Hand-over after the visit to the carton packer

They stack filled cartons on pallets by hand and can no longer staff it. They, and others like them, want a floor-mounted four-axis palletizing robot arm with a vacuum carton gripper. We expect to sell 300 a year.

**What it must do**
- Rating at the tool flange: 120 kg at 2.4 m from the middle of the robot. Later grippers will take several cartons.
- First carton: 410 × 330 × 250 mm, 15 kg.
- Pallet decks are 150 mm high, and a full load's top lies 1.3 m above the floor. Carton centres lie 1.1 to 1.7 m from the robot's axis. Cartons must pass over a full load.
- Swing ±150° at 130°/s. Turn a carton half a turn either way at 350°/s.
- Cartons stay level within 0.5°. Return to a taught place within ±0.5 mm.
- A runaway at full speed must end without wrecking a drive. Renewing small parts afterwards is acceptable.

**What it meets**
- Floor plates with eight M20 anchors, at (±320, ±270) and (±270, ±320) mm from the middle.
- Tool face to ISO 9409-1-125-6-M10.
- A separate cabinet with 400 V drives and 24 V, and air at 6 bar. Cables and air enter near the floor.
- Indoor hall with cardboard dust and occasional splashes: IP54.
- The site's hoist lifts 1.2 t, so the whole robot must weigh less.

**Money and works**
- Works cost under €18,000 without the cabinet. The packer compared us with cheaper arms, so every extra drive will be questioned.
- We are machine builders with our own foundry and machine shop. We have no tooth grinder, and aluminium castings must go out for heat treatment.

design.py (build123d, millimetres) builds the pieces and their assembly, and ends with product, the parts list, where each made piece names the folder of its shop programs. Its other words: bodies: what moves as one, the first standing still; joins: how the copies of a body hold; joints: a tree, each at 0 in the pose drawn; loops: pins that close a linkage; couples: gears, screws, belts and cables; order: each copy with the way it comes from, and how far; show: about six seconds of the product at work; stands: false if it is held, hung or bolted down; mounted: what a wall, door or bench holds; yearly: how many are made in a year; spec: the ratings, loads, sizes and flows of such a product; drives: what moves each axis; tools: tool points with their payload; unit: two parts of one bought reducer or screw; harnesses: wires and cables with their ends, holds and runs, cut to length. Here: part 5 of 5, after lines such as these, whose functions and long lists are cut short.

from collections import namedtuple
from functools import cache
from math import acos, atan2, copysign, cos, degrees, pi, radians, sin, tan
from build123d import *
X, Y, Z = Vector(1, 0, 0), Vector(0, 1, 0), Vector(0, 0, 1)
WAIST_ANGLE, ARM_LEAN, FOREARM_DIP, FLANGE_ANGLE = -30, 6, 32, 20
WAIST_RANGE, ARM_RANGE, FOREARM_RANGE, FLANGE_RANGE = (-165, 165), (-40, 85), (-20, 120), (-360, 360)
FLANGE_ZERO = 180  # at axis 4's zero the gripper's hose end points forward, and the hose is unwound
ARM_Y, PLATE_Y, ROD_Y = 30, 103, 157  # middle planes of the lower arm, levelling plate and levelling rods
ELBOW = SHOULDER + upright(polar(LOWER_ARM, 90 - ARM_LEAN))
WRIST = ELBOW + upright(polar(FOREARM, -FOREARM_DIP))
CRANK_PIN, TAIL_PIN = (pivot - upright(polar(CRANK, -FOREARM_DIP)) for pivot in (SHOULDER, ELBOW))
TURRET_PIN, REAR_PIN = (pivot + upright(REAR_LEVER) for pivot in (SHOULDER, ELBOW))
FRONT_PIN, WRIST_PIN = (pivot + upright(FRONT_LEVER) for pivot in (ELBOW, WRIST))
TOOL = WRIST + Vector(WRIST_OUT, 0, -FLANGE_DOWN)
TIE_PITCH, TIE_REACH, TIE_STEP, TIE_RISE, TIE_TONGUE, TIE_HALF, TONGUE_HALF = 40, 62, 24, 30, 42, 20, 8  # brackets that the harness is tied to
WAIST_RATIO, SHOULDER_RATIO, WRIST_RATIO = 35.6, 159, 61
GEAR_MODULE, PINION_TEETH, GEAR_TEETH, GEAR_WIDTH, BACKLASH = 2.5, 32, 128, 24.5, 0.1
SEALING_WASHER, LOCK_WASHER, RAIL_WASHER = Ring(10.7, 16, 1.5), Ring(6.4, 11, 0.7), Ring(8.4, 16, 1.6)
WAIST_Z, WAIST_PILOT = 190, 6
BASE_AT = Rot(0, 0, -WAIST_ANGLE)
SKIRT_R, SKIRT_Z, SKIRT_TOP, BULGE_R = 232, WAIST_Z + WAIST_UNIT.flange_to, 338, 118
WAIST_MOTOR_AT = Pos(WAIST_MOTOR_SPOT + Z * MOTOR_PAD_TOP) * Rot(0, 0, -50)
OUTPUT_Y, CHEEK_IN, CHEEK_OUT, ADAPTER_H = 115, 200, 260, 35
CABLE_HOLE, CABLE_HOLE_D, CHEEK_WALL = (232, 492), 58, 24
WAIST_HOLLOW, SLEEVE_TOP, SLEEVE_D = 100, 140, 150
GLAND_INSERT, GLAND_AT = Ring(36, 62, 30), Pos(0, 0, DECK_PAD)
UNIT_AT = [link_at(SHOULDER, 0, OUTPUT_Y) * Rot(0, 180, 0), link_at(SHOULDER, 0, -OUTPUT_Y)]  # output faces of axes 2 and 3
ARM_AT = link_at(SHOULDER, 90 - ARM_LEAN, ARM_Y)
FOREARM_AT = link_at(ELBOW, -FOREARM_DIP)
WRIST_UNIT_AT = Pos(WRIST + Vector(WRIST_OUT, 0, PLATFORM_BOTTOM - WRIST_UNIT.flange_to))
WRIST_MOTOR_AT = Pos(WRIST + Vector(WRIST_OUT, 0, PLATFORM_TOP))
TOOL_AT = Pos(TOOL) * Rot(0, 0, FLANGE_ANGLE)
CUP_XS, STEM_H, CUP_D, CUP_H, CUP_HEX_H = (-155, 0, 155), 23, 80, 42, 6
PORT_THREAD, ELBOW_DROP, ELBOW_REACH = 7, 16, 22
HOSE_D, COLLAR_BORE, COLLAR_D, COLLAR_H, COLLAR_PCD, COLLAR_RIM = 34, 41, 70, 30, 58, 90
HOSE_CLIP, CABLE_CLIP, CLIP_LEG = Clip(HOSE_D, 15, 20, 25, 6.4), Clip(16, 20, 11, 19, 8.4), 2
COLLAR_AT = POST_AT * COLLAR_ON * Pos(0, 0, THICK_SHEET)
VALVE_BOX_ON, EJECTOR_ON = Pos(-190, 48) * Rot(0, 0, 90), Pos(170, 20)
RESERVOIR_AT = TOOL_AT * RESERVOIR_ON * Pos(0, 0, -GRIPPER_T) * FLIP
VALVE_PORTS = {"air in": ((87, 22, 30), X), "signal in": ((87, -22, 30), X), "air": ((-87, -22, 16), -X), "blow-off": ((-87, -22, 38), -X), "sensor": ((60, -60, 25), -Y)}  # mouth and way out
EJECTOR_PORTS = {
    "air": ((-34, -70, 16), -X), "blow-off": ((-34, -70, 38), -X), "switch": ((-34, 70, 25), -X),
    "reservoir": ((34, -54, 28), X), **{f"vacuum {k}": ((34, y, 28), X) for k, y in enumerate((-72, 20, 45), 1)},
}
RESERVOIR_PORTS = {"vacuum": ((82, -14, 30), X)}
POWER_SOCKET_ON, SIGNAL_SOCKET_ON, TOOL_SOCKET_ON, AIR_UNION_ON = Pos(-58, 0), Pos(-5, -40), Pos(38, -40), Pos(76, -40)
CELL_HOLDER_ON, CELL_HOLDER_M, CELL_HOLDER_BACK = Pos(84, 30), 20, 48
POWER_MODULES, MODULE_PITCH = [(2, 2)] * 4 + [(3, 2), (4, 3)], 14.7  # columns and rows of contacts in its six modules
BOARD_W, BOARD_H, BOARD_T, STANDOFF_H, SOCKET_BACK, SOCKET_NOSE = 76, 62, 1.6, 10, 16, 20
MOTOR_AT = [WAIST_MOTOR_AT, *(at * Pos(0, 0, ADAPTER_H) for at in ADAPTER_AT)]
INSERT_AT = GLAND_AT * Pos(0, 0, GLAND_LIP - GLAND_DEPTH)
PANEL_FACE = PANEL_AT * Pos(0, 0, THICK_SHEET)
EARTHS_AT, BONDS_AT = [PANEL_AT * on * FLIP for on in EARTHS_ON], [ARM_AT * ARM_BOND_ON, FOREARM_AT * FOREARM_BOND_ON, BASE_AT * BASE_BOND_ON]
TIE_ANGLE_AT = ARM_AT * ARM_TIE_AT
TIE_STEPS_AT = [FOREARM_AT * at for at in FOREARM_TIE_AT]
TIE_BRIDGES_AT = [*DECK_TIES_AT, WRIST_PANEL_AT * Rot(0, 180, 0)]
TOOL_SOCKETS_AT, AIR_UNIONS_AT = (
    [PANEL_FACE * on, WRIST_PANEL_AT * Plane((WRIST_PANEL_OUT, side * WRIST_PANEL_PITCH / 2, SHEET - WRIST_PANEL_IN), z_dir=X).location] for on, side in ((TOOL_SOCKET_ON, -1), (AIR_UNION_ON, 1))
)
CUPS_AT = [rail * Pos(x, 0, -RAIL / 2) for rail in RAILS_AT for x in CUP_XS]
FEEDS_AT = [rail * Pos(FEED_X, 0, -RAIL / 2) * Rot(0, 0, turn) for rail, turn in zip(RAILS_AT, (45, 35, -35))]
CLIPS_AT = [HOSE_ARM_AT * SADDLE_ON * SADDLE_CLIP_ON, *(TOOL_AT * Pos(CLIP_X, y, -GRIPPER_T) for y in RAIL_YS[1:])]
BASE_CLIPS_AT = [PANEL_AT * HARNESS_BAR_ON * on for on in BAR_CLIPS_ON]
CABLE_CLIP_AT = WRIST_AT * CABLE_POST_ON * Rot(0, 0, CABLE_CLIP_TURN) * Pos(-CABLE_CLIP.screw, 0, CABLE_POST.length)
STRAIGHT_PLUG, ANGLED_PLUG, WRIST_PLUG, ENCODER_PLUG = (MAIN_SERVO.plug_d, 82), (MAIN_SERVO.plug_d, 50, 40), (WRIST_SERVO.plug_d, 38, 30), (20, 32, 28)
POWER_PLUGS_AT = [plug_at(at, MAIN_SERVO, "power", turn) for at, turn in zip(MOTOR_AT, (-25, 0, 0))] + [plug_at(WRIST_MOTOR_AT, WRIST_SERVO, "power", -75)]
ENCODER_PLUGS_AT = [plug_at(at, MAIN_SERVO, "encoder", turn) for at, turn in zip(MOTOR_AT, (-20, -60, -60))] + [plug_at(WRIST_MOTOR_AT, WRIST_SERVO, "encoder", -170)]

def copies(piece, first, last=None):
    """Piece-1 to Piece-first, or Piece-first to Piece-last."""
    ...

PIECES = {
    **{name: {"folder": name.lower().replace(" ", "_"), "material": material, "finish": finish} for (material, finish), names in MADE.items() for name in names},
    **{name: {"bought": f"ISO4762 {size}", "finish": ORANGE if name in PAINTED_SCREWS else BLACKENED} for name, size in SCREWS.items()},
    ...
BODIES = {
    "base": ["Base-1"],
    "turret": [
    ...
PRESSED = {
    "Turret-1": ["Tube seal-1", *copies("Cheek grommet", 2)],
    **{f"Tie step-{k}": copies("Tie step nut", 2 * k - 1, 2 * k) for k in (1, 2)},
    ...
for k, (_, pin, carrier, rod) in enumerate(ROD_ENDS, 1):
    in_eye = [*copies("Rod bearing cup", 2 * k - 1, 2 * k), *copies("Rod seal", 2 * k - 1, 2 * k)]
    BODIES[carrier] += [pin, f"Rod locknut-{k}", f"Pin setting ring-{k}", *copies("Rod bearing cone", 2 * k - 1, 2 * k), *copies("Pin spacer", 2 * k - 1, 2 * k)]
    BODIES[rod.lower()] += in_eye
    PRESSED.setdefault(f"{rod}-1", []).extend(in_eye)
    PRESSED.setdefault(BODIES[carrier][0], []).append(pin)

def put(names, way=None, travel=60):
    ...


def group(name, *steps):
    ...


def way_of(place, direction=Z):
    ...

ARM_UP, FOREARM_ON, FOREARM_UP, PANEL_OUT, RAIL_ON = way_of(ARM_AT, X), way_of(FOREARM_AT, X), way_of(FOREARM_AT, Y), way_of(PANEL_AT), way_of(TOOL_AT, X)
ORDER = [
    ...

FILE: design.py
    group(
        "connector plate", put("Connector plate-1"), put(["Power socket-1", "Signal socket-1", "Tool socket-1", "Air union-1", "Cell holder-1"], PANEL_OUT), put([*copies("Socket screw", 4), *copies("Earth stud", 2)], PANEL_OUT),
        put(["Signal socket nut-1", "Cell holder nut-1", *copies("Bulkhead nut", 2), "Earth lock washer-1", "Earth lock washer-5", *copies("Standoff", 4)], -PANEL_OUT), put(copies("Earth nut", 2), -PANEL_OUT), put("Encoder board-1", -PANEL_OUT), put(copies("Board screw", 4), -PANEL_OUT),
        put("Plate gasket-1", -PANEL_OUT), put("Harness bar-1", -PANEL_OUT), put(copies("Harness bar screw", 2), PANEL_OUT), *(put(copies(piece, 4, 5), way_of(BASE_CLIPS_AT[0])) for piece in ("Hose clip", "Clip screw")),
    ),
    put("@connector plate", PANEL_OUT, 400), put(copies("Connector plate screw", 6), PANEL_OUT),
    put("Gland insert-1", Z),
    *(group(
        f"rail {k}", put(f"Vacuum rail-{k}"), put(f"Rail nut-{2 * k - 1}", -RAIL_ON, 250), put(f"Rail nut-{2 * k}", RAIL_ON, 250), *([put(f"Clip nut-{k - 1}", -RAIL_ON, 90)] if k > 1 else []),
        put(f"Rail plug-{k}", RAIL_ON), put(f"Rail plug-{k + 3}", -RAIL_ON), put(f"Feed elbow-{k}", -Z), *(put([f"Cup fitting-{n}", f"Suction cup-{n}"], -Z) for n in range(3 * k - 2, 3 * k + 1)),
    ) for k in (1, 2, 3)),
    group(
        "gripper", put("Gripper plate-1"), put("Vacuum reservoir-1", -Z), put(copies("Equipment screw", 5, 6), -Z, 120),
        *(put(f"@rail {k}", -Z) for k in (1, 2, 3)), put(copies("Rail washer", 6), Z), put(copies("Rail screw", 6), Z),
        put(["Valve box-1", "Ejector-1", "Centring ring-1"], Z), put(copies("Equipment screw", 4), Z, 120),
    ),
    put("@gripper", -Z), put(copies("Gripper screw", 6), -Z, 140),
    *(put(f"{piece}-{k}", way_of(at)) for k, at in enumerate(CLIPS_AT, 1) for piece in ("Hose clip", "Clip screw")),
    put(["Arm cover-1", "Forearm cover-1"], Y, 30), put(copies("Cover screw", 6), Y, 25),
    put("Carton-1", -Z),
]


# ---- Wiring
def spot(place, x=0, y=0, z=0):
    return (place * Pos(x, y, z)).position


def spots(place, *points):
    return [spot(place, *point) for point in points]


def end(copy, by, place, at, out=Z, **more):
    return {"on": copy, "by": by, "at": spot(place, *at), "out": way_of(place, out), **more}


def plugged(motor_case, plug, by, place, d, length, elbow=0):
    return end(motor_case, by, place, *(((elbow, 0, length - d / 2), X) if elbow else ((0, 0, length), Z)), drawn=plug, fitted_in_place=True)


def contacts(copy, place, columns, rows, pitch):
    """The back of a panel socket."""
    grid = GridLocations(pitch, pitch, columns, rows).local_locations
    return end(copy, "solder", place, (0, 0, -SOCKET_BACK), -Z, pins={str(k): spot(place * p, z=-SOCKET_BACK) for k, p in enumerate(grid, 1)})


def power_contacts(place):
    """The poles are counted on from module to module."""
    modules = GridLocations(0, MODULE_PITCH, 1, len(POWER_MODULES)).local_locations
    grid = [at * p for at, (columns, rows) in zip(modules, POWER_MODULES) for p in GridLocations(24 / columns, MODULE_PITCH / rows, columns, rows).local_locations]
    return end("Power socket-1", "ferrule", place, (0, 0, -SOCKET_BACK), -Z, pins={str(k): spot(place * p, z=-SOCKET_BACK) for k, p in enumerate(grid, 1)})


def earth_lug(copy, place):
    return end(copy, "ring M6", place, (0, 0, LOCK_WASHER.width), X, row=way_of(place))


def hold(kind, copy, place, at, way):
    return {kind: copy, "at": spot(place, *at), "along": way_of(place, way)}


def step_tie(k, bundle, piece="Tie step", places=TIE_STEPS_AT):
    return hold("tie", f"{piece}-{k}", places[k - 1], (TIE_STEP + 17, 0, TIE_RISE + bundle / 2), X)


def bridge_tie(k, bundle):
    return step_tie(k, bundle, "Tie bridge", TIE_BRIDGES_AT)


def breakout(place, at, way):
    return {"at": spot(place, *at), "along": way_of(place, Vector(way).normalized())}


def covered(cover, *via):
    return {"via": via, "cover": cover}


def cable(kind, d, start, finish, nets, amps):
    colours = ["brown", "white", "blue", "black", "grey", "pink", "green", "yellow", "red", "violet", "orange", "grey"]
    return {"kind": kind, "d": d, "from": start, "to": finish, "cores": [[net, str(k), str(k), *(("bare", 0) if net == "PE" else (colour, amps))] for k, (net, colour) in enumerate(zip(nets, colours), 1)]}


def air(start, finish):
    return {"kind": "blue PU hose 8x5", "d": 8, "from": start, "to": finish}


def encoder_nets(axis):
    return ["+5V", "GND", f"SD{axis}+", f"SD{axis}-", "BACKUP", "GND", "PE"]


def motor_cable(axis, mm2, d, amps):
    """Three phases, earth and the brake's pair in one screened sheath. The screen is earthed at both ends, and clamped all round in the motor's plug."""
    cores = [(f"{phase}{axis}", colour, amps) for phase, colour in zip("UVW", ("brown", "black", "grey"))]
    cores += [("PE", "green-yellow", 0), (f"BRAKE{axis}+", "red 0.75 mm2", 1.3), (f"BRAKE{axis}-", "blue 0.75 mm2", 1.3)]
    *poles, screen = MOTOR_POLES[axis]
    cores = [[net, str(pole), str(k), colour, load] for k, (pole, (net, colour, load)) in enumerate(zip(poles, cores), 1)] + [["PE", str(screen), "4", "bare 0.75 mm2", 0]]
    return {"kind": f"4x{mm2}+2x0.75 screened robot cable, orange PUR, 1000 V", "d": d, "from": "power", "to": f"motor {axis}", "cores": cores}


SIGNAL_NETS = ["5V_IN", "GND", *(net for axis in range(1, 5) for net in encoder_nets(axis)[2:4]), "CELL_SENSE", "PE"]
TOOL_NETS = ["TOOL 24V", "VALVE", "TOOL 0V", "VACUUM OK"]
MOTOR_CASES = [*copies("Main motor case", 3), "Wrist motor case-1"]
POWER_PLUGS = [("Angled power plug-1", "M40 6", ANGLED_PLUG), ("Straight power plug-1", "M40 6", STRAIGHT_PLUG), ("Straight power plug-2", "M40 6", STRAIGHT_PLUG), ("Wrist power plug-1", "M23 6", WRIST_PLUG)]
ON_TURRET, ON_WRIST, VALVE_AT, EJECTOR_AT = Location(), Pos(WRIST), TOOL_AT * VALVE_BOX_ON, TOOL_AT * EJECTOR_ON
# Power socket: poles 1 to 16 bear 40 A, 17 to 22 bear 16 A, and 23 to 34 bear 10 A. For each axis: U, V, W, earth, the brake's pair and the screen
MOTOR_POLES = {1: (1, 2, 3, 4, 23, 24, 29), 2: (5, 6, 7, 8, 25, 26, 30), 3: (9, 10, 11, 12, 27, 28, 31), 4: (17, 18, 19, 20, 21, 22, 32)}
EARTH_WIRES = [["PE", f"power.{pole}", f"{to}.1", f"{mm2} mm2 flex green-yellow"] for pole, to, mm2 in ((13, "earth", 4), (14, "arm earth", 1.5), (15, "forearm earth", 1.5))]
SWITCH_CORES = [[net, pin, pin, colour, 0.05] for net, pin, colour in (("TOOL 24V", "1", "brown"), ("TOOL 0V", "3", "blue"), ("VACUUM OK", "4", "black"))]  # M8 sensor plug, IEC 60947-5-2
CONDUIT = "conduit 25"

# The rails come from the control cabinet, which holds the breakers, the four servo drives with their overload trips, the brake outputs and the stop circuit:
#   400 V three-phase, 16.5 A (41 A peak) from drives 1 to 3 and 3 A (9 A peak) from drive 4: power socket, a module an axis, to plugs "motor 1" to "motor 4"
#   24 V, 1.3 A for each spring-applied brake, from its drive's brake output: a pair in the same cable. The stop button drops both rails
#   5 V, 0.5 A from the drives' encoder inputs: signal socket, encoder board (fuse 1.1 A), then a screened cable with a serial pair to "encoder 1" to "encoder 4"
#   3.6 V, 0.15 mA from the lithium cell, through the board and the same four cables, for the turn counters. The cell is changed from outside, with the 5 V on
#   24 V, 0.3 A from the cabinet's I/O, and air at 6 bar: tool socket and air union, wrist panel, dress pack, valve box, ejector and its vacuum switch
#   Earth: a wire each to connector plate and both arms, and a lead from the plate to the base; and to the motors, which stand on bare faces of turret and wrist
#   Screens: the motor cables' end on poles 29 to 32; the encoder cables' on pin 7 of their plugs, and through the board's posts on the plate and the signal socket's shell
ARM_HARNESS = {
    "name": "Arm",
    "after": "Rod locknut-4",
    "ends": {
        "power": power_contacts(PANEL_FACE * POWER_SOCKET_ON),
        "earth": earth_lug("Earth stud-1", EARTHS_AT[0]),
        **{f"{word} earth": earth_lug(f"Bonding screw-{k}", at) for k, (word, at) in enumerate(zip(("arm", "forearm"), BONDS_AT), 1)},
        **{f"tool {word}": contacts(f"Tool socket-{k}", TOOL_SOCKETS_AT[k - 1], 2, 2, 4) for k, word in enumerate(("in", "out"), 1)},
        **{f"air {word}": end(f"Air union-{k}", "fitting", AIR_UNIONS_AT[k - 1], (0, 0, -SOCKET_BACK), -Z) for k, word in enumerate(("in", "out"), 1)},
        **{f"board {k}": {"board": "Encoder board-1", "ref": f"J{k + 1}", "keyed": "axis number on the sleeve and on the board"} for k in range(1, 5)},
        **{f"motor {k}": plugged(case, plug, by, at, *size) for k, (case, (plug, by, size), at) in enumerate(zip(MOTOR_CASES, POWER_PLUGS, POWER_PLUGS_AT), 1)},
        **{f"encoder {k}": plugged(case, f"Encoder plug-{k}", "M12 8", at, *ENCODER_PLUG) for k, (case, at) in enumerate(zip(MOTOR_CASES, ENCODER_PLUGS_AT), 1)},
    },
    "holds": {
        **{word: hold("by", f"Hose clip-{k}", at, (0, 0, HOSE_CLIP.up), -Y) | {"after": "@connector plate"} for k, (word, at) in enumerate(zip(("plate", "base"), BASE_CLIPS_AT), 4)},
        "wrist": hold("by", "Cable clip-1", CABLE_CLIP_AT, (0, 0, CABLE_CLIP.up), -Y) | {"after": "Cable clip-1"},
        "deck": hold("by", "Gland insert-1", INSERT_AT, (0, 0, GLAND_INSERT.width / 2), Z) | {"after": "Gland insert-1"},
        "fork": hold("tie", "Tie angle-1", TIE_ANGLE_AT, (TIE_REACH + 19 / 2, 0, TIE_TONGUE / 2), Z), "elbow": step_tie(1, 19), "nose": step_tie(2, 19),
        "near": bridge_tie(1, 19), "turret": bridge_tie(2, 19), "far": bridge_tie(3, 19), "tower": bridge_tie(4, 15),
        "axis 1": breakout(WAIST_MOTOR_AT, (110, 45, 65), (-0.2, 1, -0.3)),
        **{f"axis {k}": breakout(ON_TURRET, (CABLE_HOLE[0], side * (CHEEK_OUT + 30), CABLE_HOLE[1] - 8), (0, side, -0.2)) for k, side in ((2, 1), (3, -1))},
    },
    "runs": [
        ["power", 163, "plate"], ["earth", 235, "plate"], ["tool in", 205, "plate"], ["air in", 235, "plate"], *([f"board {k}", length, "plate"] for k, length in enumerate((210, 205, 195, 190), 1)), covered("braid", "plate", 30, "base"),
        # The sleeved bundle lies in a turn round the waist's axis, on the floor's liner, and winds and unwinds as the turret swings
        covered("braid", "base", 1600, *spots(BASE_AT, (-60, 130, 70), (70, 190, 40), (190, 60, 34), (175, -90, 34), (70, -185, 34), (-70, -170, 37), (-85, -60, 70), (-10, -5, 170), (0, 0, 300)), "deck"),
        covered("braid", "deck", 330, [5, -25, 540], [25, -100, 550], "axis 1"),
        ["axis 1", 255, *spots(WAIST_MOTOR_AT, (120, -60, 90), (90, -120, 110)), "motor 1"],
        ["axis 1", 275, *spots(WAIST_MOTOR_AT, (135, -30, 95), (135, -100, 160)), "encoder 1"],
        covered("braid", "deck", 225, [10, 35, 485], [45, 100, 498], "far"), covered("braid", "far", 240, [210, 165, 485], "axis 2"),
        covered("braid", "deck", 192, [35, -8, 485], "near"), covered("braid", "near", 335, [205, -65, 480], [230, -150, 480], "axis 3"),
        *(covered("sleeve", f"axis {k}", 195, [250, side * 390, 490], f"motor {k}") for k, side in ((2, 1), (3, -1))),
        ["axis 2", 230, "encoder 2"], ["axis 3", 250, "encoder 3"],
        covered("braid", "deck", 202, [35, 20, 487], "turret"),
        covered("braid", "turret", 1055, [200, 40, 550], *spots(ARM_AT, (0, 0, 0), (400, -45, 0)), "fork"),
        covered("braid", "fork", 505, *spots(FOREARM_AT, (70, -10, 0), (110, 80, 12)), "elbow"),
        covered("braid", "elbow", 615, "nose"), ["fork", 150, "arm earth"], ["nose", 165, "forearm earth"],
        covered("braid", "nose", 450, *spots(ON_WRIST, (20, 8, 60), (90, 50, 5)), "wrist"),
        ["wrist", 345, *spots(ON_WRIST, (145, -125, -55), (175, -160, -112), (222, -112, -95)), "motor 4"], ["wrist", 185, spot(ON_WRIST, 160, -90, 45), "encoder 4"],
        covered("braid", "nose", 440, *spots(ON_WRIST, (20, -8, 70), (110, 50, 60)), "tower"),
        ["tower", 160, spot(ON_WRIST, 228, 70, 85), "tool out"], ["tower", 335, *spots(ON_WRIST, (235, 76, -10), (205, 72, -65), (165, 66, -35), (205, 63, 3)), "air out"],
    ],
    "wires": EARTH_WIRES,
    "cables": [
        *(motor_cable(axis, 4, 13, 16.5) for axis in (1, 2, 3)), motor_cable(4, 0.75, 8.5, 3),
        *(cable("6x0.25 screened robot cable, twisted pairs", 6.1, f"board {k}", f"encoder {k}", encoder_nets(k), 0.13) for k in range(1, 5)),
        cable("4x0.34 robot cable", 5.2, "tool in", "tool out", TOOL_NETS, 0.3), air("air in", "air out"),
    ],
}
BASE_EARTH = {  # long enough to stay on while the connector plate is drawn out
    "name": "Base earth lead",
    "after": "Bonding screw-3",
    "ends": {"base": earth_lug("Bonding screw-3", BONDS_AT[2]), "plate": earth_lug("Earth stud-2", EARTHS_AT[1])},
    "runs": [["base", 580, *spots(BASE_AT, (-270, -100, 165), (-325, -108, 110), (-290, -105, 45), (-245, -85, 80), (-260, -55, 135), (-320, -35, 115)), "plate"]],
    "wires": [["PE", "base.1", "plate.1", "4 mm2 flex green-yellow"]],
}
SIGNAL_HARNESS = {
    "name": "Signal lead",
    "after": "Encoder board-1",
    "ends": {"socket": contacts("Signal socket-1", PANEL_FACE * SIGNAL_SOCKET_ON, 4, 3, 4), "board": {"board": "Encoder board-1", "ref": "J1"}},
    "runs": [covered("twisted", "socket", 70, "board")],
    "wires": [[net, f"socket.{k}", f"board.{k}", "AWG24 " + ("black" if net == "GND" else "red" if k == 1 else "white" if k % 2 else "blue"), 0.5 if k < 3 else 0.05] for k, net in enumerate(SIGNAL_NETS, 1)],
}
CELL_LEAD = {
    "name": "Cell lead",
    "after": "Encoder board-1",
    "ends": {"cell": end("Cell holder-1", "solder", PANEL_FACE * CELL_HOLDER_ON, (0, 0, -CELL_HOLDER_BACK), -Z, row=Z, pitch=8), "board": {"board": "Encoder board-1", "ref": "BT1"}},
    "runs": [covered("twisted", "cell", 65, "board")],
    "wires": [[net, f"cell.{k}", f"board.{k}", f"AWG24 {colour}", 0.01] for k, (net, colour) in enumerate((("CELL", "red"), ("GND", "black")), 1)],
}
DRESS_PACK = {
    "name": "Dress pack",
    "ends": {
        "plug": end("Tool socket-2", "M12 4", TOOL_SOCKETS_AT[1], (0, 0, SOCKET_NOSE - 8)), "air": end("Air union-2", "fitting", AIR_UNIONS_AT[1], (0, 0, SOCKET_NOSE)),
        "valve": end("Valve box-1", "M12 4", VALVE_AT, *VALVE_PORTS["signal in"]), "valve air": end("Valve box-1", "fitting", VALVE_AT, *VALVE_PORTS["air in"]),
    },
    "holds": {
        "mouth": breakout(ON_WRIST, (505, 200, 79), Z),
        "collar": hold("by", "Hose bush-1", COLLAR_AT, (0, 0, COLLAR_H / 2), Z),
        **{f"clip {k}": hold("by", f"Hose clip-{k}", at, (0, 0, HOSE_CLIP.up), Y) for k, at in enumerate(CLIPS_AT, 1)},
    },
    "runs": [
        ["plug", 235, spot(ON_WRIST, 450, 130, 45), "mouth"], ["air", 335, *spots(ON_WRIST, (405, 100, -40), (490, 180, 5)), "mouth"],
        covered(CONDUIT, "mouth", 500, *spots(ON_WRIST, (470, 215, 200), (335, 235, 345)), "collar"),
        covered(CONDUIT, "collar", 545, *spots(ON_WRIST, (298, 237, 640), (387, 231, 715), (476, 225, 630)), "clip 1"),
        covered(CONDUIT, "clip 1", 1560, *spots(ON_WRIST, (490, 135, 200), (450, -40, -20), (375, -185, -220)), *spots(TOOL_AT, (20, -260, -90), (-90, -270, -90), (-210, -220, -30), (-290, -110, 10)), "clip 2"),
        covered(CONDUIT, "clip 2", 101, "clip 3"),
        ["clip 3", 265, spot(TOOL_AT, -235, 235, 20), "valve"], ["clip 3", 175, spot(TOOL_AT, -250, 180, 20), "valve air"],
    ],
    "cables": [cable("4x0.34 robot cable", 5.2, "plug", "valve", TOOL_NETS, 0.3), air("air", "valve air")],
}


def gripper_line(name, start, finish, line, *via):
    return {"name": name, "ends": {"a": start, "b": finish}, "runs": [["a", *via, "b"]], "cables": [line]}


# Only the energised valve lets a carton go. If the air fails, the ejector's non-return valve shuts rails and reservoir in,
# which hold it for over a second while the vacuum switch stops the robot; a cup that misses the carton is shut off by its own flow valve
GRIPPER_LINES = [
    *(
        gripper_line(f"Ejector {port}", end("Valve box-1", "fitting", VALVE_AT, *VALVE_PORTS[port]), end("Ejector-1", "fitting", EJECTOR_AT, *EJECTOR_PORTS[port]), air("a", "b"), 375, *spots(TOOL_AT, (-120, -105, z), (0, -112, z)))
        for port, z in (("air", 16), ("blow-off", 34))
    ),
    gripper_line("Reservoir line", end("Ejector-1", "fitting", EJECTOR_AT, *EJECTOR_PORTS["reservoir"]), end("Vacuum reservoir-1", "fitting", RESERVOIR_AT, *RESERVOIR_PORTS["vacuum"]), air("a", "b"), 145, spot(TOOL_AT, 265, -35, -5)),
    gripper_line(
        "Vacuum switch lead", end("Valve box-1", "M8 4", VALVE_AT, *VALVE_PORTS["sensor"]), end("Ejector-1", "M8 4", EJECTOR_AT, *EJECTOR_PORTS["switch"]),
        {"kind": "3x0.25 cable", "d": 4, "from": "a", "to": "b", "cores": SWITCH_CORES}, 215, spot(TOOL_AT, 0, 108, 15),
    ),
    *(
        gripper_line(f"Vacuum line {k}", end("Ejector-1", "fitting", EJECTOR_AT, *EJECTOR_PORTS[f"vacuum {k}"]), end(f"Feed elbow-{k}", "fitting", at, (ELBOW_REACH, 0, -ELBOW_DROP), X), air("a", "b"), length, spot(TOOL_AT, 300, y, -20))
        for k, (at, length, y) in enumerate(zip(FEEDS_AT, (200, 200, 200), (-60, 36, 66)), 1)
    ),
]


def hinge(name, on, moves, at, axis=Y, limits=None, pose=0, **more):
    return {"name": name, "type": "hinge", "on": on, "moves": moves, "at": at, "axis": axis, **({"range": [end - pose for end in limits]} if limits else {}), **more}


def drive(joint, word, k, rated, peak, speed):
    return {"joint": joint, "by": [f"{word} motor stator-{k}", f"{word} motor rotor-{k}"], "rated": rated, "peak": peak, "speed": speed, "brake": True}

def pose(seconds, waist, shoulder, crank, flange):
    return {"move": {"waist": waist, "shoulder": shoulder, "crank": crank, "flange": flange}, "seconds": seconds}


product = {
    "name": "Four-axis palletizing robot with vacuum carton gripper",
    "yearly": 300,
    "pieces": PIECES,
    "bodies": BODIES,
    # Screws without a locknut or lock washer are set with threadlocker, and plugs and fittings with thread sealant; neither is listed, nor are oil and grease
    "joins": [[part, host, "press"] for host, parts in PRESSED.items() for part in parts] + [["Floor liner-1", "Floor cover-1", "rests"]],
    # The controller and two end stops also keep the arms within FOLD_RANGE of each other.
    "joints": [
        hinge("waist", "base", "turret", Z * SKIRT_Z, Z, WAIST_RANGE, WAIST_ANGLE),
        hinge("shoulder", "turret", "lower arm", UNIT_AT[0].position, Y, ARM_RANGE, ARM_LEAN, after={"crank": 22.5 - FOREARM_DIP}),
        hinge("crank", "turret", "crank", UNIT_AT[1].position, Y, FOREARM_RANGE, FOREARM_DIP, after={"shoulder": 55 - ARM_LEAN}),
        hinge("elbow", "lower arm", "forearm", ELBOW),
        hinge("wrist pivot", "forearm", "wrist", WRIST),
        hinge("flange", "wrist", "gripper", WRIST_UNIT_AT.position, Z, FLANGE_RANGE, FLANGE_ANGLE - FLANGE_ZERO),
        hinge("crank pin", "crank", "drive rod", CRANK_PIN),
        hinge("plate pivot", "lower arm", "levelling plate", ELBOW + Y * PLATE_Y),
        hinge("turret pin", "turret", "lower levelling rod", TURRET_PIN + Y * ROD_Y),
        hinge("front pin", "levelling plate", "upper levelling rod", FRONT_PIN + Y * ROD_Y),
        hinge("centre gear", "turret", "centre gear", Z * (WAIST_Z + SLEEVE_TOP), Z),
        hinge("waist rotor", "turret", "waist rotor", MOTOR_AT[0].position, Z),
        hinge("shoulder rotor", "turret", "shoulder rotor", MOTOR_AT[1].position),
        hinge("crank rotor", "turret", "crank rotor", MOTOR_AT[2].position),
        hinge("wrist rotor", "wrist", "wrist rotor", WRIST_MOTOR_AT.position, Z),
    ],
    "loops": [
        {"between": ["drive rod", "forearm"], "at": TAIL_PIN, "axis": Y},
        {"between": ["lower levelling rod", "levelling plate"], "at": REAR_PIN + Y * ROD_Y, "axis": Y},
        {"between": ["upper levelling rod", "wrist"], "at": WRIST_PIN + Y * ROD_Y, "axis": Y},
    ],
    "couples": [
        {"follows": "centre gear", "drive": "waist", "ratio": -WAIST_RATIO, "between": ["Waist input sleeve-1", "Waist reducer carrier-1"], "unit": True},
        {"follows": "waist rotor", "drive": "centre gear", "ratio": -GEAR_TEETH / PINION_TEETH, "between": ["Waist pinion-1", "Centre gear-1"]},
        {"follows": "shoulder rotor", "drive": "shoulder", "ratio": SHOULDER_RATIO, "between": ["Shoulder input gear-1", "Shoulder reducer carrier-1"], "unit": True},
        {"follows": "crank rotor", "drive": "crank", "ratio": SHOULDER_RATIO, "between": ["Shoulder input gear-2", "Shoulder reducer carrier-2"], "unit": True},
        {"follows": "wrist rotor", "drive": "flange", "ratio": WRIST_RATIO, "between": ["Wrist input gear-1", "Wrist reducer carrier-1"], "unit": True},
    ],
    # Motor torque x ratio x 0.8 to 0.85, or the reducer's own rating where that is less
    # The rods lead the moments of forearm and wrist past axis 2, so 120 kg at full reach asks 3000 N m of it, and 1650 of axis 3; each brake holds 8700
    # Lower arm and crank each ride on the main bearings of their own reducer alone, which see 12400 N m of tilt at the drives' peaks
    "drives": [drive("waist", "Main", 1, 3100, 7800, 145), drive("shoulder", "Main", 2, 3800, 9000, 110), drive("crank", "Main", 3, 3800, 9000, 120), drive("flange", "Wrist", 1, 195, 580, 400)],
    "tools": [{"on": "Tool flange-1", "at": TOOL, "payload_kg": 120}],  # the arm's rating; this gripper's nine cups pull 1530 N, and at full swing a carton of 15 kg asks 600 N, one of 28 kg 1130
    "order": ORDER,
    "harnesses": [BASE_EARTH, SIGNAL_HARNESS, CELL_LEAD, ARM_HARNESS, DRESS_PACK, *GRIPPER_LINES],
    "show": [pose(0.8, 0, 2, -22, 0), pose(1.5, -80, 14, -18, 60), pose(1.1, -80, 46, 24, 60), pose(0.3, -80, 46, 24, 60), pose(1, -80, -20, -48, 60), pose(1.5, 0, 0, -22, 0), pose(0.7, 0, 0, 0, 0)],
    "stands": False,
    "mounted": ["Base-1"],  # on eight M20 anchors, inside a fenced cell; both belong to the site
    "spec": {
        "grams": 940000,
        "volts": 400,
        "ip": 54,
        "mates": [["Tool flange-1", "PCD 125"]],
        "flows": [{"of": "air", "bar": 0.85, "in": spot(cup, z=-STEM_H), "out": spot(feed, ELBOW_REACH - 2, 0, -ELBOW_DROP), "bore": 5} for cup, feed in zip(CUPS_AT[:: len(CUP_XS)], FEEDS_AT)],
    },
}
